Hand-over note, customer visit: consumer brand, household floor care

The brand wants a round robot vacuum cleaner that also mops, made for it under contract and sold under its own name. Buyers live in flats with hard floors, rugs, long hair and pets. Volume is 30,000 a year.

**Size and mass**
- It drives under furniture with 90 mm of clearance and between chair legs 390 mm apart. Soft sweeping parts may reach further.
- At most 3.2 kg dry.

**Performance**
- Carton ratings: 14.4 V, 24 W at the usual suction, 90 minutes per charge, 3,000 Pa at full suction.
- Below 75 dB(A) at full suction.
- At least 300 ml of dust and 250 ml of water.
- Travels at 0.25 m/s or more.
- Crosses rug edges and door strips 5 mm high.
- Stops at stairs, and notices furniture that it touches anywhere along its front.

**What it must fit**
- The brand's present dock: two contacts 76 mm apart, 40 mm behind the robot's nose.
- The brand's 19 V adapter with a 5.5 x 2.1 mm plug. Recharge within 4 hours.

**Ownership**
- Hair must come off the main brush without tools.
- The owner must be able to change the battery with an ordinary screwdriver, as the EU battery rules demand.

**Price and maker**
- The aim is 65 US dollars ex works. The brand will give up features before it gives up that price.
- The maker is a plastics moulder with its own appliance assembly line. Its tool budget allows two slides per mould at most. Line staff have screwdrivers, presses and simple jigs, and nothing may need fitting by hand.

# The design

**What the floor asks of it**

I size the drive at the mass limit: 3.2 kg, 0.33 kg of water and a little dust make 3.65 kg, or 36 N. For strength, one wheel may take all of it when the robot is set down tilted. At 0.28 m/s it carries 0.5 x 3.65 x 0.28² = 0.14 J into a chair leg. I estimate cloth, brushes and rolling at 5 N of drag, or 2.5 N per wheel.

**Finding its way under 90 mm**

The tallest stack runs through the battery: 12 mm to the door's inner face, a 38 mm pack, the main board at 55 mm, plugs and leads to about 70 mm, then deck and top plate to 80 mm. A laser turret adds some 15 mm, which makes 95 mm and misses the limit. It also costs more than any other sensor here. So the robot counts wheel turns, reads a gyroscope on the main board, whose chips are not drawn, and cleans in rows. The price settles this as much as the height.

The body is 350 mm across, 351 mm with the rubber rib on its nose. A body at the full 390 mm would hold more, but it could not pass the chair legs without touching.

**Sharing out the circle**

The brush lies just behind the wheel axle and throws dirt straight into the bin at the rear. One box holds dust in front and water behind. The fan sits ahead of the brush, and its inlet duct reaches back over the bin's filter.

Between the fan's scroll and the caster well 49 mm are left. Four 18650 cells side by side in one layer need at least 65 mm. Stacked two by two they need 38 mm, and fit.

**Wheels that keep their grip**

With fixed wheels, a 5 mm strip under the caster would lift them about 3 mm off the floor, since the body then stands on caster and mop. Each wheel therefore rides on an arm pivoted 67 mm ahead of its axle, with 26 mm of drop. A tension spring pulls with about 11 N at 36 mm above the pivot: 11 x 36 / 67 = 6 N at the wheel, and about 7 N with the arm's own weight.

- **Need:** 2.5 N x 33 mm = 0.08 N m per wheel.
- **Given:** 0.1 N m rated, 0.35 N m peak. With 7 N on the tyre and a friction of 0.7 it slips at 0.16 N m, before the motor stalls.
- **Reducer:** four spur stages, 54.4:1. The 5,600 rpm motor would turn the wheel at 103 rpm; 80 rpm gives 0.28 m/s.
- **Last gear:** 0.35 N m at 11.6 mm is 30 N on a tooth 7 mm wide, module 0.8, about 18 MPa with a form factor of 0.3. Acetal yields at about 65 MPa and stands some 25 MPa in fatigue, so it holds.
- **Axle:** 6 mm steel in two sintered bushes. 36 N at 10 mm from the inner bush bends it with 17 MPa.

A 12-pole magnet and two Hall latches on the motor give 24 edges a turn, or 0.16 mm of travel each.

**Sweeping**

Two side brushes turn inward at 150 rpm. Each needs 0.03 N m; at 36:1 its motor gives about 1 mN m for that. Their gearboxes use the wheel drive's pinion and first gear again, so one tool makes all six first gears of a robot.

The main brush needs 0.04 N m at 1,280 rpm. A toothed belt and one gear stage, each 2.5:1, bring the motor to 8,000 rpm and about 7 mN m with losses. The brush floats on a pivoted tray, sinking 1 mm and rising 3 mm, under a 3 N spring. Sloping runners on its guard lift it over strips. The guard unhooks by hand; the brush then slides 4 mm off its drive and drops out with its end cap.

**Air and noise**

A 58 mm impeller at 22,000 rpm has a rim speed of 67 m/s, and 1.2 x 67² = 5,400 Pa. It must turn 56 % of that into suction. A 40 mm impeller would need 32,000 rpm for the same rim speed, and would whine more. The fan unit stands on three rubber mounts. The fan alone gets a brushless motor; brushed can motors drive wheels and brushes, for the price.

**Touching and not falling**

The bumper slides 4 mm. Two sprung arms push it out with about 3 N and hold two microswitches pressed. A hit releases them, and a broken wire looks like a hit. The springs take only about 0.02 J of the 0.14 J; the slots' ends take the rest on acetal sleeves.

Three infrared sensors look down, one at the nose and one ahead of each wheel. The nose sensor leads the caster's contact by 32 mm.

**Moulds with two slides at most**

At 30,000 a year nearly everything structural is injection moulded. Most housings are ABS. The wheels' gear cases are glass-filled nylon, which holds the gear centres. Gears, sleeves and bumper arms are acetal; tyres are TPE moulded over their hubs.

To save slides, barbs are formed through windows beside them, and notches close on flanks leaning 3.5 degrees. Usual draft is 1 degree, 0.6 on tall walls. The chassis needs two slides, for the exhaust holes and the switch recess. Axles and caster stem are cold-headed, charging pads stamped, and brush blades, foam gaskets and cloth die-cut.

Motors, fan motor, pump, pack, switches, belt, bearing, bushes, filter and screws are bought.

**Leads**

Leads run under the deck to sockets on the main board. Plugs that could do harm if swapped differ in series or pin count. The bumper's lead has a 160 mm loop and the touch keys' lead 170 mm, so both plug in before their shells close. The wheel and tray leads need a little slack for their swing.

**Building and opening it**

The chassis takes sensors, switches, side gears, wheel modules and their housings, then tray, fan and main board, nearly all from above. The top shell closes it with eight screws from below. Bumper, bottom cover, caster, battery and brushes follow. The bin slides out rearward once its latch is pressed 2.5 mm.

**Check against the brief**

- Clearance 90 mm: met, 80 mm.
- Gap 390 mm: met, 351 mm with the rib; only the soft side brushes reach further.
- Mass 3.2 kg: met, 2.84 kg by estimate.
- 14.4 V: met. 24 W and 90 minutes: to be tested. A new pack gives 14.4 x 2.6 / 24 = 1.56 h, or 94 minutes. The margin is thin and ageing will use it up, so cells of higher capacity must be priced. At full suction, 42 W, it runs 53 minutes.
- 3,000 Pa and 75 dB(A): to be tested.
- Dust and water: met, about 340 and 330 ml.
- 0.25 m/s: met at 14.4 V, 0.28 m/s. Near empty, at 12 V, the free wheel falls to 86 rpm and the drag takes off some 20 more, which leaves about 0.23 m/s: missed, so the motor needs a faster winding.
- 5 mm strips: to be tested. The tyres' 10 N of grip, less 5 N of drag, must lift caster and wheels; that sum is still open. The bumper's foot is 7.5 mm up, so the robot treats a higher square step as a wall.
- Stairs: to be tested. No sensor looks down behind the wheels, so it must reverse only over floor it has just crossed. The wheels' drop switches act only in the last 3 mm.
- Touch along the front: to be tested at the bumper's ends. It slides only straight back, so its slots may need sideways play.
- Dock and adapter: met in place and plug, with 18 mm pads 76 mm apart and 40 mm behind the nose, and a 5.5 x 2.1 jack. The brand must say whether its contacts reach 9 mm up and its adapter gives 1.2 A.
- Recharge in 4 hours: to be tested. 2.6 Ah at 1 A takes 2.6 hours plus the tail.
- Hair off without tools: met.
- Battery change: met, two cross-head screws and one plug.
- Two slides per mould: met.
- No hand fitting: to be tested on the first mouldings, since the press fits on metal have at most 0.1 mm of interference.
- Screwdrivers, presses and simple jigs: missed. Tank lid, inlet duct and impeller shroud need ultrasonic welds, the dust lid's mesh a hot die, and the encoder boards soldering; the maker must get the equipment, or these joints change.
- 65 dollars: not costed, which must be done before tooling. Gyroscope steering, brushed motors and shared gears serve it.

design.py (build123d, millimetres) builds the pieces and their assembly, and ends with product, the parts list, where each made piece names the folder of its shop programs. Its other words: bodies: what moves as one, the first standing still; joins: how the copies of a body hold; joints: a tree, each at 0 in the pose drawn; after: joints that move first; stops: copies that meet at the end of a range; couples: gears, screws, belts and cables; followers: pushed along until they touch; rolls: how it runs on the floor; springs: their two ends; cables: drawn only; order: each copy with the way it comes from, and how far; show: about six seconds of the product at work; comes_out: pulls right out; along: threaded on before the wire is fixed; bends: pressed aside as the other moves; limbs: a latch, tab or flap that bends as part of its piece; yearly: how many are made in a year; spec: the ratings, loads, sizes and flows of such a product; drives: what moves each axis; tools: tool points with their payload. Part 1 of 5:

FILE: design.py
"""Round robot vacuum and mop, 350 x 80. x is the robot's left, y its rear, z up from the floor under its centre."""

import functools
import math

from build123d import *


SIDES = (1, -1)  # left, right


def polar(r, angle, centre=(0, 0)):
    return centre[0] + r * math.cos(math.radians(angle)), centre[1] + r * math.sin(math.radians(angle))


def heading(a, b):
    return math.degrees(math.atan2(b[1] - a[1], b[0] - a[0]))


def swung(point, centre, angle):
    return polar(math.dist(point, centre), heading(centre, point) + angle, centre)


def meet(a, ra, b, rb):
    """The point ra from a and rb from b, left of the way from a to b."""
    d = math.dist(a, b)
    return polar(ra, heading(a, b) + math.degrees(math.acos((ra**2 + d**2 - rb**2) / (2 * ra * d))), a)


def paired(*points):
    """Each point on the left, then on the right."""
    return [(s * x, y) for x, y in points for s in SIDES]


def centres(stage):
    module, pinion, wheel = stage
    return module * (pinion + wheel) / 2


def ratio(*stages):
    return math.prod(wheel / pinion for _, pinion, wheel in stages)


# Mouldings and screws
SHELL, WALL, THIN = 2.5, 2.0, 1.6
DRAFT, SLIM, SHUT = 1.0, 0.6, 3.5  # usual draft, that of tall walls, and that of edges along which the mould's halves shut
COVE, THIN_COVE, VESTIGE = WALL / 2, THIN / 2, 0.6  # inside radii between walls; the room for a pin gate's stub
PLAY, TIGHT, GRIP = 0.2, 0.04, 0.1  # running fits, press fits on steel and press fits on pegs, on the diameter
BOSS, PILOT, CLEAR = 6.2, 2.3, 3.2  # for 2.9 tapping screws
SMALL_BOSS, SMALL_PILOT, SMALL_CLEAR = 4.8, 1.7, 2.4  # for 2.2 tapping screws
TOWER_D, TOWER_BORE = 10.2, 7.2  # hollow towers that a screw's head goes up
POST_D, POST_BORE = 7.4, 4.2  # hollow posts that take a screw from above
PCB, LEAD_IN = 1.6, 0.3
CENTRE = [(0, 0)]

# Body
BODY_R, HEIGHT = 175, 80
SEAM_Z, DECK_Z = 60, 75.5
SHOULDER_R, CROWN_R = 11, 30  # the two arcs of the shoulder
SHOULDER_TURN, RIM_SLOPE = 55, 3
BODY_EDGE = 19.5  # where the rear wall and rim begin
EDGE_KNEE, EDGE_SLANT = 160, 40  # the gap slants forward into the plate's circle
PLATE_R, PLATE_Y, PLATE_EDGE_Z = 141, -9, 77.5
PAD_D, PAD_Y, PAD_T = 39, -119, 0.8
SIDE_WALL, DECK_T, PLATE_T = 2.8, 3, 3.2
SKIRT_Z, SKIRT_R = 11, 171.6  # the wall's foot between bumper and scoop, and its inside
SCOOP_Y, SCOOP_Z, SCOOP_DEPTH, SCOOP_SLOPE = (34, 68), 35.5, 3, 3
VENT_ANGLE, VENT_D, VENT_PITCH, VENT_Z, VENT_RISE = 26.5, 1.6, 3.4, 57.5, 3
VENT_ROWS = (18, 17, 16, 15, 14, 13)  # holes in each row, from the top
SOUND_HOLE = (-31, 43.5)  # along the wall from the vent's middle, height
DRUM_R, DRUM_Z = 137, (65.5, 70.5)  # the deck under the plate; its skirt's foot in front and over the wheels
PLATE_PEGS = [polar(88, a, (0, PLATE_Y)) for a in (25, 155, 225, 315)]
TOUCH_BOARD, TOUCH_PEGS, TOUCH_KEY = (44, 22), paired((19, 0)), (8.5, 12)  # the keys' distance from the middle and diameter

# Bumper
BUMPER_END, BUMPER_TRAVEL, BUMPER_WALL = 15, 4, 3
BUMPER_INNER_R, BUMPER_INNER_Y = 142.5, -10
WINDOW_Z, WINDOW_END, WINDOW_CORNER, WINDOW_T = 15.3, 6, 3, 3
WINDOW_CREASE, WINDOW_TUCK = 26, 1.2  # under the crease the window leans in by so much
STRIP_Z = 7.5
BUFFER_HALF, BUFFER_Z, BUFFER_T = 25, (9, 14), 1  # rubber rib on the strip's front: half angle, heights, thickness
FLANGE_R, TONGUE_T, TONGUE_W = 168, 2.2, 16
PILLAR_R, PILLAR_Z = 166, 50
PILLARS = paired(*[polar(PILLAR_R, a - 90) for a in (18, 55, 87)])
ARC_BOARD = (153, 170.5, 58)  # inner and outer radius, half angle
IR_R, IR_EYES, DOCK_EYES = 164.5, (-46, -27, 0, 27, 46), (-11, 11)  # sensors on that board, in degrees from ahead
SLEEVE, SLEEVE_D, SLEEVE_FLANGE = (57, -120), 6, (11, 1.2)
LEVER_PIVOT, LEVER_Z, LEVER_NOSE_R, LEVER_SWING = (78, -138), 25, 3, 8.1  # bumper arms
LEVER_WAIST_X, LEVER_HOOK, LEVER_NUB_R = 66.5, [(72, -143), (71.5, -125.5), (68, -123.5)], 1.5  # the hook reaches round behind the switch
BUMP_SWITCH, BUMP_PRESS, BUMP_REACH = (62.3, -131.35), 7, 9.6  # the hook holds the lever pressed, so far from its hinge, and lets go as the bumper gives
LEVER_SPRING_X, LEVER_SPRING_Y, BUMPER_SPRING = 50, (-144, -124), (5, 0.4, 8, 25)

# Chassis
COVER_TOP, FLOOR_TOP = 12, 20
COVER_Z, FLOOR_Z = COVER_TOP - SHELL, FLOOR_TOP - SIDE_WALL
RIB_Z = COVER_TOP + PLAY  # foot of all that hangs under the floor
NOSE_R, FLANK_X = 167, 158  # the floor's outline inside the bumper
TOWER_Z = 62
TOWERS = paired((30, -139), (66, -56), (161, 24), (120, 112))
COVER_SCREWS = paired((24, -151), (66, -80), (62, -30), (122, 56), (122, 96))
SPIGOT, SPIGOT_D, RIB_T = (0, -47), 6.5, 1.6  # locates the bottom cover
RIBS = [((0, -47), (0, -66)), ((0, -47), (0, -1)), ((0, -56), (60, -56)), ((0, -36), (56, -36)), ((20, -66), (20, -1)), ((0, -2), (25, -2)), ((44, -2), (79, -2)), ((74, -96), (74, -2)), ((74, -96), (101, -102)),
        ((74, -64), (43, -64)), ((18, -140), (18, -106)), ((112, 48), (152, 48)), ((112, 76), (142, 76)), ((112, 48), (112, 104)), ((134, 48), (134, 88)), ((143.5, 19.5), (143.5, 48)), ((151, 19.5), (151, 48))]  # under the floor, on the left
WEBS = [((20, -66), (20, -3), 26), ((0, -50), (76, -50), 26), ((41, -68), (63, -58.5), 42), ((91, 67), (155, 67), 36), ((106.5, 104), (137, 104), 36)]  # on the floor, with their tops
BATTERY, BATTERY_X, BATTERY_Y, BATTERY_BAY_X = (70, 38, 38), -4, -86.5, 40  # four 18650 cells
PACK_SOCKET, PACK_PLUG, PACK_PLUG_IN, PACK_SOCKET_X = (6.8, 12.7, 17), (4.6, 9.9, 14), 7, 36  # Molex Micro-Fit, 3 ways
DOOR, DOOR_SCREWS = (110, 47), paired((48, BATTERY_Y))
BOARD_X, BOARD_Y, BOARD_Z = 59, (-128, -70), 55
BOARD_POSTS = paired((36, -117), (54, -75))
POWER_X, POWER_Y, POWER_PEG = (42.5, 29.5), -75, (3, 0.35)  # the Micro-Fit sockets of battery and power switch; their peg's hole and its offset
POWER_PEGS = [(x, POWER_Y + POWER_PEG[1]) for x in POWER_X]
CHARGE_PAD, CHARGE_PAD_AT, CHARGE_PAD_T, CHARGE_TAB = 18, (38, -135), 0.4, (5, 5)
CHARGE_TAB_Y = CHARGE_PAD / 2 + 0.8
PAD_CONTACTS, PAD_CONTACT_BOSS = paired((41, -132)), 8.4  # spring pins that press on the pads' backs, so that the cover has no lead
CONTACT_PIN = (3, 5, 4, 0.6, 3)  # barrel, its length, flange, its thickness and the plunger's stand, tail
PANEL_X, PANEL_Y, PANEL_W, PANEL_Z = -146, 84, 18, (20.5, 57)  # recess for switch and jack
ROCKER_Z, ROCKER_CUT, JACK_Z = 47, (13.5, 8.5), 30
ROCKER_PIVOT, ROCKER_TILT = 0.75, 22
SENSOR_X, SENSOR_W, SENSOR_SCREW, SENSOR_WIRES, SENSOR_PITCH = (-14, 18), 10, 14.5, -11.8, 2  # infrared sensor board
LENS, LENS_T, LENS_Z = (21, 9.6), 1.2, 10
SENSOR_EYE, BAFFLE, TUNNEL, SEPTUM = 3.5, (14, 7), 4.6, (1.2, 5.4)
CLIFFS = [((-2, -155.7), 0), ((116, -83), 180), ((-116, -83), 0)]
BIN_SENSOR, BIN_SENSOR_Z = (-84, 96), 68.8
MIRROR_D, MIRROR_R, MIRROR_Z = 14, 15, BIN_SENSOR_Z - 5.3  # its target, a polished dish in the dust lid

# Caster
CASTER, CASTER_TRAIL, CASTER_WELL_R, CASTER_WELL_Z = (0, -130), 6, 18, 30.2
ROLLER_D, ROLLER_W, ROLLER_PIN = 20, 14, (3, 20)
ROLLER_HUB, ROLLER_RIM_W = 6.6, ROLLER_W - 2 * VESTIGE  # only the hub touches the fork, so the gate on the rim runs free
FORK_Z, STEM_D, STEM_NECK, STEM_NECK_Z = 22.7, 5, 4.1, (47, 49.4)
SOCKET_FINGERS = 10.4  # the slit length of the stem's socket
SKID_Y, SKID_Z, SKID_SLOPE = -12.5, 3.5, 30  # the cheeks lift the caster onto a sill or rug

# Wheel modules; points are (y, z)
WHEEL_D, WHEEL_W, WHEEL_X, RIM_D, TREADS = 66, 18, 120, 58, 24
AXLE, ARM_PIVOT, WHEEL_MOTOR, HORN = (0, WHEEL_D / 2), (-67, 22), (-50, 37), (-60, 58)
ARM_DROP = 22
CASE_X, CASE_FLOOR, CASE_DEPTH, CASE_R = 130.5, 2.5, 15.5, (14, 15.5)
CASE_SCREWS = [(-60, 48.5), (-28, 19.3), (6, 48.9)]
FINE, MIDDLE, COARSE = (0.5, 11, 33), (0.7, 12, 30), (0.8, 12, 29)  # module, pinion, wheel
WHEEL_STAGES = (FINE, FINE, MIDDLE, COARSE)
PRESSURE_ANGLE, SHIFT, THINNING, GEAR_PLAY = 20, 0.35, 0.05, 0.1
FIRST_PIN, THIRD_PIN = polar(centres(FINE), -22, WHEEL_MOTOR), polar(centres(COARSE), 180, AXLE)
WHEEL_TRAIN = [WHEEL_MOTOR, FIRST_PIN, meet(FIRST_PIN, centres(FINE), THIRD_PIN, centres(MIDDLE)), THIRD_PIN, AXLE]
GEAR_PIN, GEAR_PIN_ROOM, PINION_W = (2, 16), 0.1, 4  # the pins stand in the case, and have room in its lid for the scatter of two mouldings
GEAR_WIDTHS = [(3, 4), (3.5, 5), (4, 7.7)]  # wheel and pinion of each compound gear
GEAR_SPANS = [(3, 10), (6.5, 15), (3, 14.7)]  # where each lies in the case
AXLE_D, AXLE_TAIL, AXLE_HEX, AXLE_END, AXLE_SHOULDER = 6, 4, 5, -15.5, -5
OUTPUT_SPAN, OUTPUT_HUB = (2.7, 10.6), 10.4
INNER_BUSH, OUTER_BUSH = (AXLE_D, 10, 6), (AXLE_TAIL, 8, 4)
PIVOT_PIN, PIVOT_PIN_X, PIVOT_TUBE_X = (4, 40), 104, (108, 140)
STOP_Z, STOP_LEDGE = 59, 18
SPRING_X, SPRING_POST_Y, SPRING_NECK, GUSSET_T = 147.2, 28, 5.2, 2.4
ARM_SPRING = (7, 0.75, 42, 44)  # outside, wire, coils, free length between the hooks; the wheel presses with 7 N, which leaves weight for the mop
WELL_X, WELL_Y = (86, 107, 133, 153.3), (-74.6, -30, 38)  # the housing's walls
WELL_TOPS = (58.3, 70, 65)  # over motor, wheel and spring
WELL_EAR_T = 3
WELL_SCREWS, WELL_EARS = [(82, -38), (138, -78.5), (120, 42)], (0, 90, 270)  # and the way from each to the wall
MOTOR_370, MOTOR_500, MOTOR_385 = (24.4, 30.8, 6.4, 2, 8.5, 17), (32, 19.5, 6.4, 2, 8, 17), (27.7, 37.8, 10, 2.3, 12, 16)  # can, length, boss, shaft, its length, screw pitch
MOTOR_TABS = 8.5
ENCODER_T, ENCODER_GAP, ENCODER_R = 1.2, 1, 12
MAGNET, MAGNET_POLES, MAGNET_GAP, HALL_R = (18, 2.5), 12, 2, 7.3  # its face runs over the Hall latches, with 30 mT or more
DROP_SWITCH_X, DROP_PRESS, DROP_NUB, DROP_NUB_R = 136.4, 9, (-65, 60), 2.5  # the nub meets the lever in the last 3 mm of the drop
SWITCH, SWITCH_FOOT, SWITCH_HOLES, SWITCH_PITCH = (12.8, 6.5, 5.8), 1.5, 6.5, 5.08  # subminiature microswitch
SWITCH_HINGE, SWITCH_REACH, SWITCH_LIFT, SWITCH_SWING = (-5.4, 5.3), 10.8, 12.5, 10.5

# Side brushes
SIDE_BRUSH = (106, -104)
SIDE_ARM_R, SIDE_ARM_W, SIDE_ARM_Z = 40, 5.5, (2.6, 6.6)
SIDE_ARM_ANGLES = (-50, -128)
BRISTLE_L, BRISTLE_D, BRISTLE_FAN, TUFT_ROOT = 57, 0.55, 9, (3.6, 2.6, 8)
SIDE_HUB_D, SIDE_RING_D, SIDE_HUB_TOP, SQUARE = 13, 18, 9.2, 5
SIDE_LUG, SIDE_LUG_Z = (11, 3), (3.8, 5.4)  # reach and width of the lugs that key the soft arms
SIDE_LAST = (0.5, 11, 44)
SIDE_STAGES = (FINE, FINE, SIDE_LAST)
SIDE_MOTOR, SIDE_PIN = (-30, 0), polar(centres(SIDE_LAST), 163)  # from the brush's axis
SIDE_TRAIN = [SIDE_MOTOR, meet(SIDE_PIN, centres(FINE), SIDE_MOTOR, centres(FINE)), SIDE_PIN, (0, 0)]
SIDE_GEAR_TOPS, SIDE_PIN_Z, SIDE_SHAFT_D, SIDE_JOURNAL_D = (31.3, 27.8, 24.3), 17.2, 7.9, 6
SIDE_BUSH = (8, 11, 6)
SIDE_CAP_R, SIDE_CAP_Z, SIDE_EARS = (14.5, 17), 34.3, [(-14, 20.5), (-14, -20.5), (-51.5, 0)]

# Main brush; points are (y, z)
BRUSH_D, BRUSH_X, CORE_D, CORE_BORE, PLUG_L = 38, 77.5, 18, 10, 9
BRUSH = (30, BRUSH_D / 2)
STUB_L, END_FLANGE, NOTCH = 4.5, (20, 1.5), 10.7
CROSS_PIN, CROSS_PIN_AT = (2, 16), 4  # through core and end, from the core's end
BLADE, BLADE_X, BLADE_SKEW, BLADE_FOOT, BLADE_GRIP = (74, 1.5), 38, 5, 8, 4  # two pairs, each set in a V
TUFTS, TUFT_PITCH, TUFT_TWIST, TUFT_D, TUFT_DEPTH = 12, 12, 12, 2.2, 3
TRAY_PIVOT, TRAY_FLOAT, TRAY_ARM_X, TRUNNION_D = (-12, BRUSH[1]), (-1.5, 4), 28, 5  # the brush sinks 1 and rises 3
TRAY_SPRING, TRAY_SPRING_AT, SPRING_PEG = (6.5, 0.5, 7, 25), (0, 45), (5.2, 3)
TRAY_X, TRAY_R, TRAY_Z = 83, 22.5, 8
THROAT_X, THROAT_Y, THROAT_Z = 57, 58.7, 42
THROAT_FLANGE, THROAT_FLANGE_Z = (60, 2.2), (14, 48.5)  # the face that the bin's lip seal slides on: half width, thickness
TRAY_GATE = (12, 55.5)
TRAY_SCREWS = [(22, 44), (38, 44)]
HOOKS, HOOK_W, HOOK_Z = [(60, -1), (-60, -1), (70, 1), (-70, 1)], 6.4, 18  # x, front or rear
GUARD_WINDOW, LIP, LIP_RIB_Z, GUARD_NOSE, RUNNER_L = (77, 17), (150, 1), 3, 2.8, 11
PIVOT_CAP_X, PIVOT_CAP_SCREW, PIVOT_CAP_T = 34, 8, 3.4
BRUSH_STAGE, PULLEYS, BELT_TEETH, BELT_W, BELT_PITCH = (0.6, 14, 35), (16, 40), 55, 6, 2  # GT2 belt
BELT_CENTRES, DRIVE_ANGLE = 25.87, 152
IDLER = polar(centres(BRUSH_STAGE), DRIVE_ANGLE, BRUSH)
BRUSH_MOTOR = polar(BELT_CENTRES, DRIVE_ANGLE, IDLER)
DRIVE_DEPTH, DRIVE_R, IDLER_PIN, BELT_AT = 16, (13.6, 15.8, 12.8), (3, 18), 11.6
DRIVE_SCREWS = [polar(14.2, 70, BRUSH_MOTOR), polar(17.2, 235, IDLER), polar(15, 20, BRUSH)]
BEARING, BEARING_RINGS = (10, 19, 5), (12.9, 16.1)  # 6800

# Fan and ducts
FAN, IMPELLER_D, EYE_D, VANES = (4, -22), 58, 24, 7
IMPELLER_Z, SHROUD_Z = 49, 57
SCROLL_R, SCROLL_Z, OUTLET_X, OUTLET_Z = (31, 37, 45), 46.5, 114, 39.5
EXHAUST = [(FAN[0], 6), (69, 6), (109, 46), (190, 46), (150, 119), (54, FAN[1] + SCROLL_R[2]), (FAN[0], FAN[1] + SCROLL_R[2])]
SCROLL_SCREWS = [(4, -62.4), (-40.4, -18), (42, 2.6), (88, 20.2), (120, 93.8), (145, 42.6)]
FAN_POSTS, FAN_BOARD_D, FAN_BOARD_Z = [polar(17.5, a) for a in (90, 210, 330)], 42, 33
DUCT_X, DUCT_Y, DUCT_Z, DUCT_R = 58, (66, 106.6), 72, 20
MOUNTS = [((-42, -44), SEAM_Z), ((48, -42), SEAM_Z), ((0, 114), 65.5)]  # place, underside of the ear
GROMMET = (5, 8, 12, 1.8)  # bore, groove, outside, lip

# Bin, tank and mop
BAY_X, BAY_Y, BAY_CHAMFER, BAY_WALL, BAY_MOUTH = 105.2, 58.3, 23.6, 1.8, 130
BIN_X, BIN_Y, BIN_R, BIN_CHAMFER, BIN_Z, BIN_WALL = 104.4, 62, 174.6, 20.4, (12.1, 56.8), 2.2
LID_TOP, PARTITION_Y, PARTITION_T, PUMP_WALL_X, TANK_WALL = 58.6, 111.5, 2.4, -72, 1.2
ROOM_R = 2  # the upright corners of the bin's rooms
RIDGE, RIDGE_W, RIDGE_FLANK = 0.3, 0.6, 40  # the tank lid's energy director
LID_HINGE, LID_PIN_D, LID_EAR = (PARTITION_Y - 4.1, 55.2), 3, 7  # the dust lid's trunnions, and the tank lid's reach over them
LID_SKIRT, LID_SKIRT_Z, LID_SEAL, LID_SEAL_Z = (2.3, 3.7), 49.2, (3.2, 4), 49.4  # the skirt's faces from the wall; the foam ring's width and height
LID_CATCH_X, LID_CATCH, LID_CATCH_Z, LID_CATCH_SWING, LID_LIP = 77, (10, 1.15), 46.5, 5, 0.8
BARB = 0.55  # of the lid's catches and the mop's hooks
INLET_X, INLET_Z = 52, (27, 39)
FILTER, FILTER_Y, FILTER_STRIP = (110, 32, 9), 87, (1, 6)
GASKET_W, GASKET_T = 3.5, 2  # on the filter
SEAL_H, SEAL_FOOT, SEAL_T, SEAL_FLARE = 5.2, 1, 0.65, 35  # the lip seal round the inlet
LATCH, LATCH_Y, LATCH_Z, LATCH_TRAVEL, LATCH_POST_Z = (32, 9), 158, 34, 2.5, 30
LATCH_SPRING = (5, 0.5, 14, 31)
FILLER, FILLER_D = (66, 134), 12
PUMP, PUMP_AT = (12, 20, 15, 12), (-88, 134)  # motor, its length, head, its length
PUMP_PORT, PUMP_PORT_Y = (2.9, 6), (-3.5, 3.5)  # inlet and outlet
HOSE, HOSE_BEND, TUBE_NOTCH = (2.5, 4), 12, (13, 9.5)  # bore and outside; the hoses' way through the wall
NOZZLE, NOZZLE_SPIGOT = (-58, PUMP_AT[1] + PUMP_PORT_Y[1]), (3.1, 7)
CONTACTS = [(-94, 121), (-84, 121)]
MOP_X, MOP_Y, MOP_R, MOP_Z, MOP_OUTLETS = 97, 70, 168, 4, (-69, -23, 23, 69)
MOP_NOSE, MOP_PEGS, MOP_PEG = (60.2, 9.6), paired((72, 102)), (3, 5)  # the ramp's upper edge; the pegs that take the drag
MOP_HOOKS, MOP_HOOK = [(70, BIN_Y + 0.4, 20), (8, 165, BIN_Z[0] + BIN_WALL)], (6.4, 1.2)  # the edges of the bin that they catch, on the left
TAPE, TAPE_Y = (90, 16, 0.6), (84, 151)  # each half of the hook-and-loop tape
CLOTH_T = 4.3  # a little more than the room under its plate, so that it wipes and the wheels keep their load
LEDGE_X, BIN_OUT = 100, 125


# Sketches and features that many pieces share


def pad(x0, x1, y0, y1, r=0):
    with BuildSketch() as sketch:
        with Locations(((x0 + x1) / 2, (y0 + y1) / 2)):
            RectangleRounded(abs(x1 - x0), abs(y1 - y0), r) if r else Rectangle(abs(x1 - x0), abs(y1 - y0))
    return sketch.sketch


def pads(points, length, width, r=0):
    with BuildSketch() as sketch:
        with Locations(*points):
            RectangleRounded(length, width, r) if r else Rectangle(length, width)
    return sketch.sketch


def discs(points, d):
    with BuildSketch() as sketch:
        with Locations(*points):
            Circle(d / 2)
    return sketch.sketch


def disc(d, at=(0, 0)):
    return discs([at], d)


def outline(points, r=0):
    anticlockwise = sum(a[0] * b[1] - a[1] * b[0] for a, b in zip(points, [*points[1:], points[0]])) > 0
    with BuildSketch() as sketch:
        Polygon(*(points if anticlockwise else points[::-1]), align=None)
        if r:
            fillet(sketch.vertices(), r)
    return sketch.sketch


def link(a, ra, b, rb):
    """Two circles and their tangents."""
    way, lean = heading(a, b), math.degrees(math.acos((ra - rb) / math.dist(a, b)))
    with BuildSketch() as sketch:
        with BuildLine():
            ThreePointArc(polar(ra, way + lean, a), polar(ra, way + 180, a), polar(ra, way - lean, a))
            Line(polar(ra, way - lean, a), polar(rb, way - lean, b))
            ThreePointArc(polar(rb, way - lean, b), polar(rb, way, b), polar(rb, way + lean, b))
            Line(polar(rb, way + lean, b), polar(ra, way + lean, a))
        make_face()
    return sketch.sketch


def rounded(shape, near, r):
    """The sketch with those of its corners rounded that lie nearest the points."""
    with BuildSketch() as sketch:
        add(shape)
        fillet([sketch.vertices().sort_by_distance((*p, 0))[0] for p in near], r)
    return sketch.sketch


def eased(shape, r):
    """The sketch with all its sharp corners rounded."""
    edges = shape.face().outer_wire().order_edges()
    return rounded(shape, [tuple(b @ 0)[:2] for a, b in zip(edges, [*edges[1:], edges[0]]) if (a % 1).get_angle(b % 0) > 5], r)


def grown(shape, by):
    with BuildSketch() as sketch:
        add(shape)
        if by:
            offset(amount=by, kind=Kind.INTERSECTION)
    return sketch.sketch


def drafted(sketch, z0, z1, draft=0, end=0):
    """The sketch at z0, extruded to z1 and narrowing on the way by draft; end rounds the edges of its far face."""
    solids = [Solid.extrude(Pos(0, 0, z0) * face, (0, 0, z1 - z0)) for face in sketch.faces()]
    if draft:
        root = Plane((0, 0, z0), z_dir=(0, 0, z1 - z0))
        solids = [solid.draft([f for f in solid.faces() if abs(f.normal_at().Z) < 0.5], root, draft) for solid in solids]
    if end:
        solids = [solid.fillet(end, solid.faces().sort_by(Axis.Z)[-1 if z1 > z0 else 0].edges()) for solid in solids]
    return Part(solids)


def coved(body, z, way, r):
    """What of the body stands out of a face at z, with a fillet round its root; way points out of the face."""
    ground = drafted(disc(4 * BODY_R), z, z - way * HEIGHT)
    whole = ground + body
    roots = [edge for edge in whole.edges().filter_by_position(Axis.Z, z - 0.001, z + 0.001) if edge.length < 4 * BODY_R]
    return (whole.solid().fillet(r, roots) - ground).solids()


def turned(profile):
    """A profile of (r, z) points, or its sketch, revolved about z."""
    sketch = outline(profile) if isinstance(profile, list) else profile
    return Part([Solid.revolve(Plane.XZ * face, 360, Axis.Z) for face in sketch.faces()])


def extruded_x(sketch, x0, x1):
    """A sketch in (y, z), extruded from x0 to x1."""
    return Plane.YZ.location * drafted(sketch, x0, x1)


def extruded_y(sketch, y0, y1):
    """A sketch in (x, z), extruded from y0 to y1."""
    return Plane.XZ.location * drafted(sketch, -y0, -y1)


def boss(sketch, z0, z1, draft=0, end=0, root=0):
    body = drafted(sketch, z0, z1, draft, end)
    add(coved(body, z0, math.copysign(1, z1 - z0), root) if root else body.solids())


def pocket(sketch, z0, z1, draft=0, end=0):
    add(drafted(sketch, z0, z1, draft, end).solids(), mode=Mode.SUBTRACT)


def cut(shape):
    add(shape.solids(), mode=Mode.SUBTRACT)


def keep(shape):
    add(shape, mode=Mode.INTERSECT)


def lead_in(points, d, z, way, size=LEAD_IN):
    """Chamfers the mouths of bores at z; way points out of them."""
    add([Solid.make_cone(d / 2 - 0.1, d / 2 + size, size + 0.1, Plane((x, y, z - way * (size + 0.1)), z_dir=(0, 0, way))) for x, y in points], mode=Mode.SUBTRACT)


def nose(points, d, z, way, size=LEAD_IN):
    """Chamfers the ends of pegs and spigots at z; way points the way they stand."""
    chip = turned([(d / 2 - size, 0), (d / 2 + 0.1, 0), (d / 2 + 0.1, -way * (size + 0.1))]).solid()
    add([Pos(x, y, z) * chip for x, y in points], mode=Mode.SUBTRACT)


def cove(builder, points, r):
    """Fillets the edges that pass nearest the points."""
    fillet([builder.edges().sort_by_distance(point)[0] for point in points], r)


def mirrored(piece, plane):
    with BuildPart() as part:
        add(piece.mirror(plane))
    return part.part


def teeth(module, count, shift):
    """Involute teeth, the first on +x; a pinion's tips are shortened to keep a land."""
    alpha, pitch = math.radians(PRESSURE_ANGLE), module * count / 2
    base, root = pitch * math.cos(alpha), pitch - module * (1.25 - shift)
    tip = pitch + module * (1 + shift - (0.15 if shift > 0 else 0))
    involute = lambda a: math.tan(a) - a
    half = lambda r: math.degrees((math.pi / 2 + 2 * shift * math.tan(alpha) - THINNING / module) / count + involute(alpha) - involute(math.acos(min(base / r, 1))))
    foot = max(base, root)
    flank, edges = (foot, (foot + tip) / 2, tip), []
    for k in range(count):
        a, b = 360 * k / count, 360 * (k + 1) / count
        edges += [Edge.make_three_point_arc(*(polar(r, a + way * half(r)) for r in flank)) for way in (-1, 1)]
        edges += [Edge.make_line(polar(tip, a - half(tip)), polar(tip, a + half(tip))), Edge.make_line(polar(root, a + half(foot)), polar(root, b - half(foot)))]
        if foot > root:
            edges += [Edge.make_line(polar(root, a + way * half(foot)), polar(foot, a + way * half(foot))) for way in (-1, 1)]
    face = Face(Wire(edges))
    return Sketch([face if face.normal_at().Z > 0 else -face])


def pinion_teeth(stage):
    return teeth(stage[0], stage[1], SHIFT)


def wheel_teeth(stage):
    return teeth(stage[0], stage[2], -SHIFT)


def meshed(train, stages, last=0):
    """The angle of each shaft's first tooth, so that all stages are in mesh with the last shaft's."""
    angles = [last]
    for a, b, (_, pinion, wheel) in reversed(list(zip(train, train[1:], stages))):
        way = heading(a, b)
        angles.insert(0, (way + (way + 180 + 180 / wheel - angles[0]) * wheel / pinion) % 360)
    return angles


# Top shell, plate and bumper


def shoulder(inset, foot=SEAM_Z):
    """The solid under the body's top and shoulder, inset from the outside."""
    first = (BODY_R - SHOULDER_R, SEAM_Z)
    second = polar(SHOULDER_R - CROWN_R, SHOULDER_TURN, first)
    rim = polar(CROWN_R - inset, 90 - RIM_SLOPE, second)
    flat = (rim[0] - (DECK_Z - inset - rim[1]) / math.tan(math.radians(RIM_SLOPE)), DECK_Z - inset)
    with BuildSketch() as profile:
        with BuildLine():
            CenterArc(first, SHOULDER_R - inset, 0, SHOULDER_TURN)
            CenterArc(second, CROWN_R - inset, SHOULDER_TURN, 90 - RIM_SLOPE - SHOULDER_TURN)
            lean = (SEAM_Z - foot) * math.tan(math.radians(SLIM)) * (1 if inset else -1)
            Polyline(rim, flat, (0, flat[1]), (0, foot), *([(BODY_R - inset + lean, foot)] if lean else []), (BODY_R - inset, SEAM_Z))
        make_face()
    return turned(profile.sketch)


def behind(edge):
    """All that lies behind one edge of the bumper's gaps."""
    left = [polar(45, 180 + EDGE_SLANT, (EDGE_KNEE, edge)), (EDGE_KNEE, edge), (BODY_R + 9, edge), (BODY_R + 9, BODY_R + 9)]
    return rounded(outline(left + [(-x, y) for x, y in left[::-1]]), paired(left[1]), 8)


def deck_plan():
    """What the top shell covers: the rear half and the drum under the plate."""
    return behind(BODY_EDGE) + disc(2 * DRUM_R, (0, PLATE_Y))


def skirt_notches():
    """The top shell's skirt clears the wheel housings and stands on the towers"""
    stubs = pads([(x, y - 20) for x, y in TOWERS[:2]], BOSS + 2, BOSS + 42) + discs(TOWERS[2:4], BOSS + 2)
    clear = [drafted(pad(-WELL_X[3] - 2.5, WELL_X[3] + 2.5, y, BODY_EDGE + 4) - stubs, SEAM_Z, z, SHUT) for y, z in zip((-BODY_R, -WELL_Y[2] - 3.5), DRUM_Z)]
    return [*clear, drafted(discs(TOWERS[:4], BOSS + 8) + discs(TOWERS[4:6], TOWER_D + 1.2), SEAM_Z, TOWER_Z, SHUT)]


def make_top_shell():
    board_l, board_w = TOUCH_BOARD
    board_z = DECK_Z - PCB - 0.1
    with BuildPart() as room:
        add(shoulder(DECK_T))
        keep(drafted(grown(deck_plan(), -THIN), SEAM_Z, HEIGHT, DRAFT))
        pocket(discs(TOWERS, BOSS), TOWER_Z, HEIGHT, -SLIM)
        pocket(pads([(0, PAD_Y)], board_l + 4, board_w + 4, 3), board_z - WALL, HEIGHT)
    with BuildPart() as shell:
        add(shoulder(0))
        boss(disc(2 * DRUM_R - 3, (0, PLATE_Y)), DECK_Z - 1.5, DECK_Z)  # flat land for the plate's tape
        keep(drafted(deck_plan(), SEAM_Z, HEIGHT, DRAFT))
        cut(room.part)
        for notch in skirt_notches():
            cut(notch)
        pocket(discs(TOWERS, PILOT), TOWER_Z, TOWER_Z + 8.5)
        lead_in(TOWERS, PILOT, TOWER_Z, -1)
        pocket(discs(PLATE_PEGS, 3 + PLAY), SEAM_Z, DECK_Z)
        with Locations((0, PAD_Y)):  # seat of the touch board
            pocket(pads([(0, 0)], board_l + 0.6, board_w + 0.6, 1.3), board_z, DECK_Z)
            pocket(pads([(0, 0)], board_l - 12, board_w - 1, 1), board_z - WALL, board_z)
            boss(discs(TOUCH_PEGS, 2), board_z, DECK_Z - 0.1)
            nose(TOUCH_PEGS, 2, DECK_Z - 0.1, 1)
    return shell.part


DOME_R = (PLATE_R**2 + (HEIGHT - PLATE_EDGE_Z) ** 2) / (2 * (HEIGHT - PLATE_EDGE_Z))
PAD_TILT = math.degrees(math.asin((PLATE_Y - PAD_Y) / DOME_R))


def dome(r):
    return HEIGHT - DOME_R + math.sqrt(DOME_R**2 - r**2)


PAD_SEAT = Location((0, PAD_Y - PLATE_Y, dome(PLATE_Y - PAD_Y) - PAD_T), (PAD_TILT, 0, 0))


def make_top_plate():
    land = 98  # the underside is flat from here outward
    with BuildPart() as plate:
        with BuildSketch(Plane.XZ) as profile:
            with BuildLine():
                ThreePointArc((0, HEIGHT), (70, dome(70)), (PLATE_R, PLATE_EDGE_Z))
                Polyline((PLATE_R, PLATE_EDGE_Z), (PLATE_R, DECK_Z), (land, DECK_Z), (land - 3, dome(land - 3) - PLATE_T))
                ThreePointArc((land - 3, dome(land - 3) - PLATE_T), (60, dome(60) - PLATE_T), (0, HEIGHT - PLATE_T))
                Line((0, HEIGHT - PLATE_T), (0, HEIGHT))
            make_face()
            fillet(profile.vertices().sort_by_distance((PLATE_R, PLATE_EDGE_Z, 0))[0], 0.8)
        revolve(axis=Axis.Z)
        for r in (25, 60):  # ribs that bear on the deck
            boss(disc(2 * r + 1.2) - disc(2 * r - 1.2), DECK_Z, dome(r) - 1)
        pegs = [(x, y - PLATE_Y) for x, y in PLATE_PEGS]
        boss(discs(pegs, 3), HEIGHT - PLATE_T, DECK_Z - 2)
        nose(pegs, 3, DECK_Z - 2, -1, 0.5)
        with Locations(PAD_SEAT):
            pocket(disc(PAD_D + 0.6), 0, 3)
    return plate.part


def make_button_pad():
    with BuildPart() as button:
        boss(disc(PAD_D), 0, PAD_T)
    return button.part


def window_opening(inset=0):
    """The window's outline seen from the side, drawn through the bumper."""
    lean = (SEAM_Z - WINDOW_Z) * math.tan(math.radians(SLIM))
    end = WINDOW_END - inset
    side = outline([(-BODY_R - 9, WINDOW_Z), (end, WINDOW_Z), (end - lean, SEAM_Z), (-BODY_R - 9, SEAM_Z)], WINDOW_CORNER)
    return extruded_x(side, -BODY_R - 9, BODY_R + 9)


def bumper_plan():
    plan = pad(-BODY_R - 9, BODY_R + 9, -BODY_R - 9, BODY_EDGE) - behind(BUMPER_END) - disc(2 * BUMPER_INNER_R, (0, BUMPER_INNER_Y))
    return rounded(plan, paired((BUMPER_INNER_R, 0)), 8)


POST_FOOT = WINDOW_Z + WINDOW_CORNER  # where the bumper's end posts stand on the strip
WINDOW_R = BODY_R - 0.2


def make_bumper_shell():
    lip = WINDOW_R - WINDOW_T - 0.1
    with BuildPart() as shell:
        add(shoulder(0, POST_FOOT))
        cut(shoulder(BUMPER_WALL, POST_FOOT))
        cut(window_opening())
        add(turned([(lip - 1.1, SEAM_Z - 2.5), (lip, SEAM_Z - 2.5), (lip, SEAM_Z), (lip + 0.8, SEAM_Z), (lip + 0.4, SEAM_Z + 4), (lip - 1.3, SEAM_Z + 6.5)]))  # lip behind the window
        add((drafted(discs(PILLARS, BOSS), PILLAR_Z + PCB, HEIGHT, -SLIM) & shoulder(1, POST_FOOT)).solids())
        pocket(discs(PILLARS, PILOT + 0.05), PILLAR_Z + PCB, SEAM_Z + 3, SLIM)
        keep(drafted(bumper_plan(), SEAM_Z, HEIGHT, DRAFT) + drafted(bumper_plan(), SEAM_Z, STRIP_Z, SLIM))
    return shell.part


def window_r(z):
    return WINDOW_R - (SEAM_Z + 1 - z) * math.tan(math.radians(SLIM))


def make_bumper_window():
    top, foot, r = SEAM_Z + 1, WINDOW_Z - 1, window_r
    with BuildPart() as window:
        add(turned([(r(top), top), (r(WINDOW_CREASE), WINDOW_CREASE), (r(foot) - WINDOW_TUCK, foot), (r(foot) - WINDOW_T, foot), (r(top) - WINDOW_T, top)]))
        keep(window_opening(PLAY))
    return window.part


TONGUE_Z = WINDOW_Z - TONGUE_T


def make_bumper_strip():
    lip = WINDOW_R - WINDOW_T - 0.6
    front = pad(-BODY_R - 9, BODY_R + 9, -BODY_R - 9, BUMPER_END - 0.45)
    sx, sy = SLEEVE
    with BuildPart() as strip:
        add(turned([(BODY_R - 2.3, STRIP_Z), (BODY_R - 1.2, STRIP_Z), (BODY_R - 0.1, STRIP_Z + 1.3), (BODY_R, WINDOW_Z), (BODY_R - 0.4, POST_FOOT), (BODY_R - 2.1, POST_FOOT), (BODY_R - 2.4, WINDOW_Z)]))
        cut(window_opening())
        boss(disc(2 * BODY_R - 3) - disc(2 * FLANGE_R), TONGUE_Z, WINDOW_Z)
        boss(disc(2 * lip) - disc(2 * lip - 2.6), WINDOW_Z, WINDOW_Z + 2.2)  # lip behind the window
        keep(drafted(front, WINDOW_Z, STRIP_Z, SLIM) + drafted(front, WINDOW_Z, PILLAR_Z, SLIM))
        for s in SIDES:  # slotted tongues
            boss(link((s * sx, sy), TONGUE_W / 2, (s * sx, -BODY_R), TONGUE_W / 2) & disc(2 * FLANGE_R + 2), TONGUE_Z, WINDOW_Z)
            pocket(link((s * sx, sy - PLAY), SLEEVE_D / 2 + PLAY, (s * sx, sy - BUMPER_TRAVEL + PLAY), SLEEVE_D / 2 + PLAY), TONGUE_Z, WINDOW_Z)
        boss(discs(PILLARS, TOWER_D), TONGUE_Z, PILLAR_Z, SLIM)
        boss(discs(PILLARS[4:], BOSS + 1), PILLAR_Z, PILLAR_Z + PCB)  # the end pillars have no board on them
        pocket(discs(PILLARS[:4], TOWER_BORE), TONGUE_Z, PILLAR_Z - 1.6, SLIM)
        pocket(discs(PILLARS[4:], TOWER_BORE), TONGUE_Z, PILLAR_Z - 1.6, SLIM)
        pocket(discs(PILLARS, CLEAR), TONGUE_Z, SEAM_Z)
    return strip.part


BUFFER_BACK = [(BODY_R - 0.02, BUFFER_Z[1]), (BODY_R - 0.08, BUFFER_Z[0])]


def buffer_sector():
    return drafted(outline([(0, 0), polar(400, -90 - BUFFER_HALF), polar(400, -90 + BUFFER_HALF)]), *BUFFER_Z[::-1], 5)


def make_bumper_buffer():
    low, high = BUFFER_Z
    with BuildPart() as buffer:
        add(turned([*BUFFER_BACK, (BODY_R + BUFFER_T - 0.3, low), (BODY_R + BUFFER_T - 0.05, low + 1), (BODY_R + BUFFER_T, high)]))
        keep(buffer_sector())
    return buffer.part


def make_sleeve():
    flange_d, flange_t = SLEEVE_FLANGE
    with BuildPart() as sleeve:
        boss(disc(flange_d), 0, flange_t)
        boss(disc(SLEEVE_D), flange_t, flange_t + TONGUE_T + PLAY)
        chamfer(sleeve.edges().group_by(Axis.Z)[-1], 0.3)
        pocket(disc(CLEAR), 0, 9)
    return sleeve.part


LEVER_MID = LEVER_Z + TONGUE_T / 2
LEVER_NOSE = (PILLARS[0][0], PILLARS[0][1] + TOWER_D / 2 - (LEVER_Z - TONGUE_Z) * math.tan(math.radians(SLIM)) + LEVER_NOSE_R)
SPRING_TAB = (3.2, 2.5)  # width and length of the tabs that the arms' springs sit on
BUMP_HINGE, BUMP_LEVER_ANGLE = (BUMP_SWITCH[0] - SWITCH_HINGE[0], BUMP_SWITCH[1] + SWITCH_HINGE[1]), 180 - SWITCH_LIFT + BUMP_PRESS
LEVER_NUB = polar(LEVER_NUB_R + 0.15, BUMP_LEVER_ANGLE - 90, polar(BUMP_REACH, BUMP_LEVER_ANGLE, BUMP_HINGE))


def make_left_bumper_arm():
    back = LEVER_SPRING_Y[0]
    with BuildPart() as arm:
        with BuildSketch(Plane.XY.offset(LEVER_Z)):
            add(link(LEVER_PIVOT, 5.5, LEVER_NOSE, LEVER_NOSE_R))
            add(pad(LEVER_SPRING_X - 3.5, LEVER_WAIST_X, LEVER_NOSE[1], back, 1))
            add(pad(LEVER_SPRING_X - SPRING_TAB[0] / 2, LEVER_SPRING_X + SPRING_TAB[0] / 2, back - 2, back + SPRING_TAB[1], 0.8))
            add(pad(LEVER_SPRING_X + 4, LEVER_WAIST_X + 4.5, back + 1, back + 12), mode=Mode.SUBTRACT)
            add(link(LEVER_PIVOT, 5, LEVER_HOOK[1], LEVER_NUB_R))
            for a, b in zip(LEVER_HOOK, [*LEVER_HOOK[1:], LEVER_NUB]):
                add(link(a, LEVER_NUB_R, b, LEVER_NUB_R))
            add(disc(SLEEVE_D + PLAY, LEVER_PIVOT), mode=Mode.SUBTRACT)
        extrude(amount=TONGUE_T)
        boss(pad(LEVER_SPRING_X - 2.5, LEVER_WAIST_X + 6, back - 1.4, back), LEVER_Z + TONGUE_T, LEVER_Z + TONGUE_T + 2)  # stiffening rib
    return arm.part


def make_right_bumper_arm():
    return mirrored(make_left_bumper_arm(), Plane.YZ)


def make_bumper_board():
    inner, outer, half = ARC_BOARD
    with BuildPart() as board:
        with BuildSketch() as plan:
            Circle(outer)
            Circle(inner, mode=Mode.SUBTRACT)
            add(outline([(0, 0), polar(400, -90 - half), polar(400, -90 + half)]), mode=Mode.INTERSECT)
            add(discs(PILLARS[:4], CLEAR), mode=Mode.SUBTRACT)
        extrude(amount=PCB)
    return board.part


def make_touch_board():
    with BuildPart() as board:
        boss(pads([(0, 0)], *TOUCH_BOARD) - discs(TOUCH_PEGS, 2.2), 0, PCB)
    return board.part


# Chassis and what closes it from below


def side_unit(s):
    """From a side brush unit's own coordinates to the robot's."""
    return Location((s * SIDE_BRUSH[0], SIDE_BRUSH[1], 0), (0, 0, 90 - 90 * s))


def in_side_units(points):
    return [(s * (SIDE_BRUSH[0] + x), SIDE_BRUSH[1] + s * y) for s in SIDES for x, y in points]


def bay_plan(x, y, corner, by=0):
    return grown(outline([(x - corner, y), (x, y + corner), (x, BODY_R + 20), (-x, BODY_R + 20), (-x, y + corner), (corner - x, y)]), by)


def scoop(inset):
    """The recesses in the foot of the rear wall; inset gives their inner side."""
    slope = math.tan(math.radians(SCOOP_SLOPE))
    top, r = SCOOP_Z + inset + 3, BODY_R - SCOOP_DEPTH - inset
    cone = turned([(r - (SCOOP_Z - 5) * slope, 5), (BODY_R + 9, 5), (BODY_R + 9, top), (r + (top - SCOOP_Z) * slope, top)])
    y0, y1 = SCOOP_Y[0] - inset, SCOOP_Y[1] + inset
    return cone & extruded_x(outline([(y0 - 2, 0), (y1 + 2, 0), (y1, SCOOP_Z + inset), (y0, SCOOP_Z + inset)], 5 + inset), -BODY_R - 20, BODY_R + 20)


def rear_drum(inset, foot=FLOOR_Z, end=0):
    return drafted(disc(2 * (BODY_R - inset)), SEAM_Z, foot, DRAFT, end)


def vent_pins():
    holes = [((k - (count - 1) / 2) * VENT_PITCH, VENT_Z - row * VENT_RISE) for row, count in enumerate(VENT_ROWS) for k in range(count)]
    return extruded_x(discs([(polar(BODY_R, VENT_ANGLE + math.degrees(along / BODY_R))[1], z) for along, z in [*holes, SOUND_HOLE]], VENT_D), 132, BODY_R + 5)


def panel_slide():
    """The recess for switch and jack, with their holes."""
    recess = drafted(pad(PANEL_Y - PANEL_W / 2, PANEL_Y + PANEL_W / 2, *PANEL_Z, 2), PANEL_X, -BODY_R - 30, -DRAFT)
    return Plane.YZ.location * recess + extruded_x(pads([(PANEL_Y, ROCKER_Z)], *ROCKER_CUT[::-1]) + disc(8.2, (PANEL_Y, JACK_Z)), PANEL_X, PANEL_X + THIN + 0.5)


def wheel_openings():
    """Left and right: the floor is open under wheel, gear case, motor and pivot."""
    x0, x1 = WELL_X[1] + 2, WELL_X[3] - 2.3
    corners = [(x0, WELL_Y[2] - 2.5), (CASE_X - 0.5, WELL_Y[2] - 2.5), (CASE_X - 0.5, STOP_LEDGE), (x1, STOP_LEDGE), (x1, ARM_PIVOT[0] + 5), (PIVOT_TUBE_X[1] + 0.3, ARM_PIVOT[0] + 5),
               (PIVOT_TUBE_X[1] + 0.3, WELL_Y[0] + 2.1), (PIVOT_TUBE_X[0] - 0.3, WELL_Y[0] + 2.1), (PIVOT_TUBE_X[0] - 0.3, ARM_PIVOT[0] + 7), (WELL_X[0] + 3, ARM_PIVOT[0] + 7), (WELL_X[0] + 3, WELL_Y[1] - 2), (x0, WELL_Y[1] - 2)]
    return outline(corners) + outline([(-x, y) for x, y in corners])


def tray_opening():
    drive = -TRAY_X - DRIVE_DEPTH - 5
    return outline([(drive, -24), (2 - TRAY_X, -24), (2 - TRAY_X, 0.5), (TRAY_X + 7, 0.5), (TRAY_X + 7, BAY_Y - BAY_WALL), (drive, BAY_Y - BAY_WALL)], 2)


def at_cliffs(sketch):
    return Sketch([face for (x, y), angle in CLIFFS for face in (Location((x, y, 0), (0, 0, angle)) * sketch).faces()])


THROAT_STOP = swung((THROAT_Y - 0.3, THROAT_FLANGE_Z[1]), TRAY_PIVOT, TRAY_FLOAT[1])[1]
SWITCH_SCREWS = paired((BUMP_SWITCH[0] + SWITCH_HOLES / 2, BUMP_SWITCH[1]))
BATTERY_ROOF = COVER_TOP + BATTERY[2] + 0.3
CEILING_TOP = SEAM_Z + WALL
PIVOT_CAP_SCREWS = paired((PIVOT_CAP_X, TRAY_PIVOT[0] - PIVOT_CAP_SCREW))
PAD_CONTACT_Z = COVER_Z + CONTACT_PIN[3]  # the face of their flanges


def bay(by=0):
    return bay_plan(BAY_X, BAY_Y, BAY_CHAMFER, by)


def battery_bay(by=0):
    return pads([(0, BATTERY_Y)], 2 * (BATTERY_BAY_X + by), BATTERY[1] + 1.2 + 2 * by, 2 + by)


def throat_window():
    """The brush tray's throat reaches into the bin's bay through this."""
    x = THROAT_FLANGE[0] + 1 + (THROAT_STOP - FLOOR_Z) * math.tan(math.radians(SHUT))
    return drafted(pad(-x, x, BAY_Y - 7, BAY_Y + 7), FLOOR_Z, THROAT_STOP, SHUT)


def duct_window():
    return drafted(pad(-DUCT_X - 1, DUCT_X + 1, BAY_Y - 5, DUCT_Y[1] + 1, 3), CEILING_TOP, SEAM_Z - COVE - 0.1)


def pack_lead_window():
    return drafted(pads([(BATTERY_BAY_X + 1, BATTERY_Y)], 10, PACK_SOCKET[1] + 1), BATTERY_ROOF + WALL, BATTERY_ROOF - 9, SHUT)

def stem_socket(top):
    """The bore that the caster's stem snaps into, up to top."""
    (neck, head), bore, lip = STEM_NECK_Z, (STEM_D + 0.02) / 2, (STEM_NECK + PLAY) / 2
    mouth = bore + (neck - CASTER_WELL_Z) * math.tan(math.radians(SLIM))
    side = [(mouth + 0.4, CASTER_WELL_Z), (mouth, CASTER_WELL_Z + 0.4), (bore, neck), (lip, neck + 1), (lip, head - 0.45), (lip + 0.45, head)]
    return turned([(0, CASTER_WELL_Z), *[(r, z) for r, z in side if z <= top], (0, top)])


def socket_slits():
    """They leave four fingers, from which the caster pulls out by hand."""
    return drafted(pads(paired((4, 0)), 4.8, 2) + pads([(0, 4 * s) for s in SIDES], 2, 4.8), STEM_NECK_Z[1], STEM_NECK_Z[1] - SOCKET_FINGERS, SHUT)


def spring_tab_windows(behind=0):
    width, length = SPRING_TAB[0] + 1.6, SPRING_TAB[1] + 1.1 + behind
    return pads(paired((LEVER_SPRING_X, LEVER_SPRING_Y[1] + behind - length / 2)), width, length)


def web_plan(a, b):
    return link(a, WALL / 2, b, WALL / 2) + link((-a[0], a[1]), WALL / 2, (-b[0], b[1]), WALL / 2)


def wall_core():
    """The mould's halves meet on this cone, which crosses the ends of the rear wall from their inner foot to their outer top."""
    return drafted(disc(2 * SKIRT_R), FLOOR_Z, SEAM_Z, -SHUT)
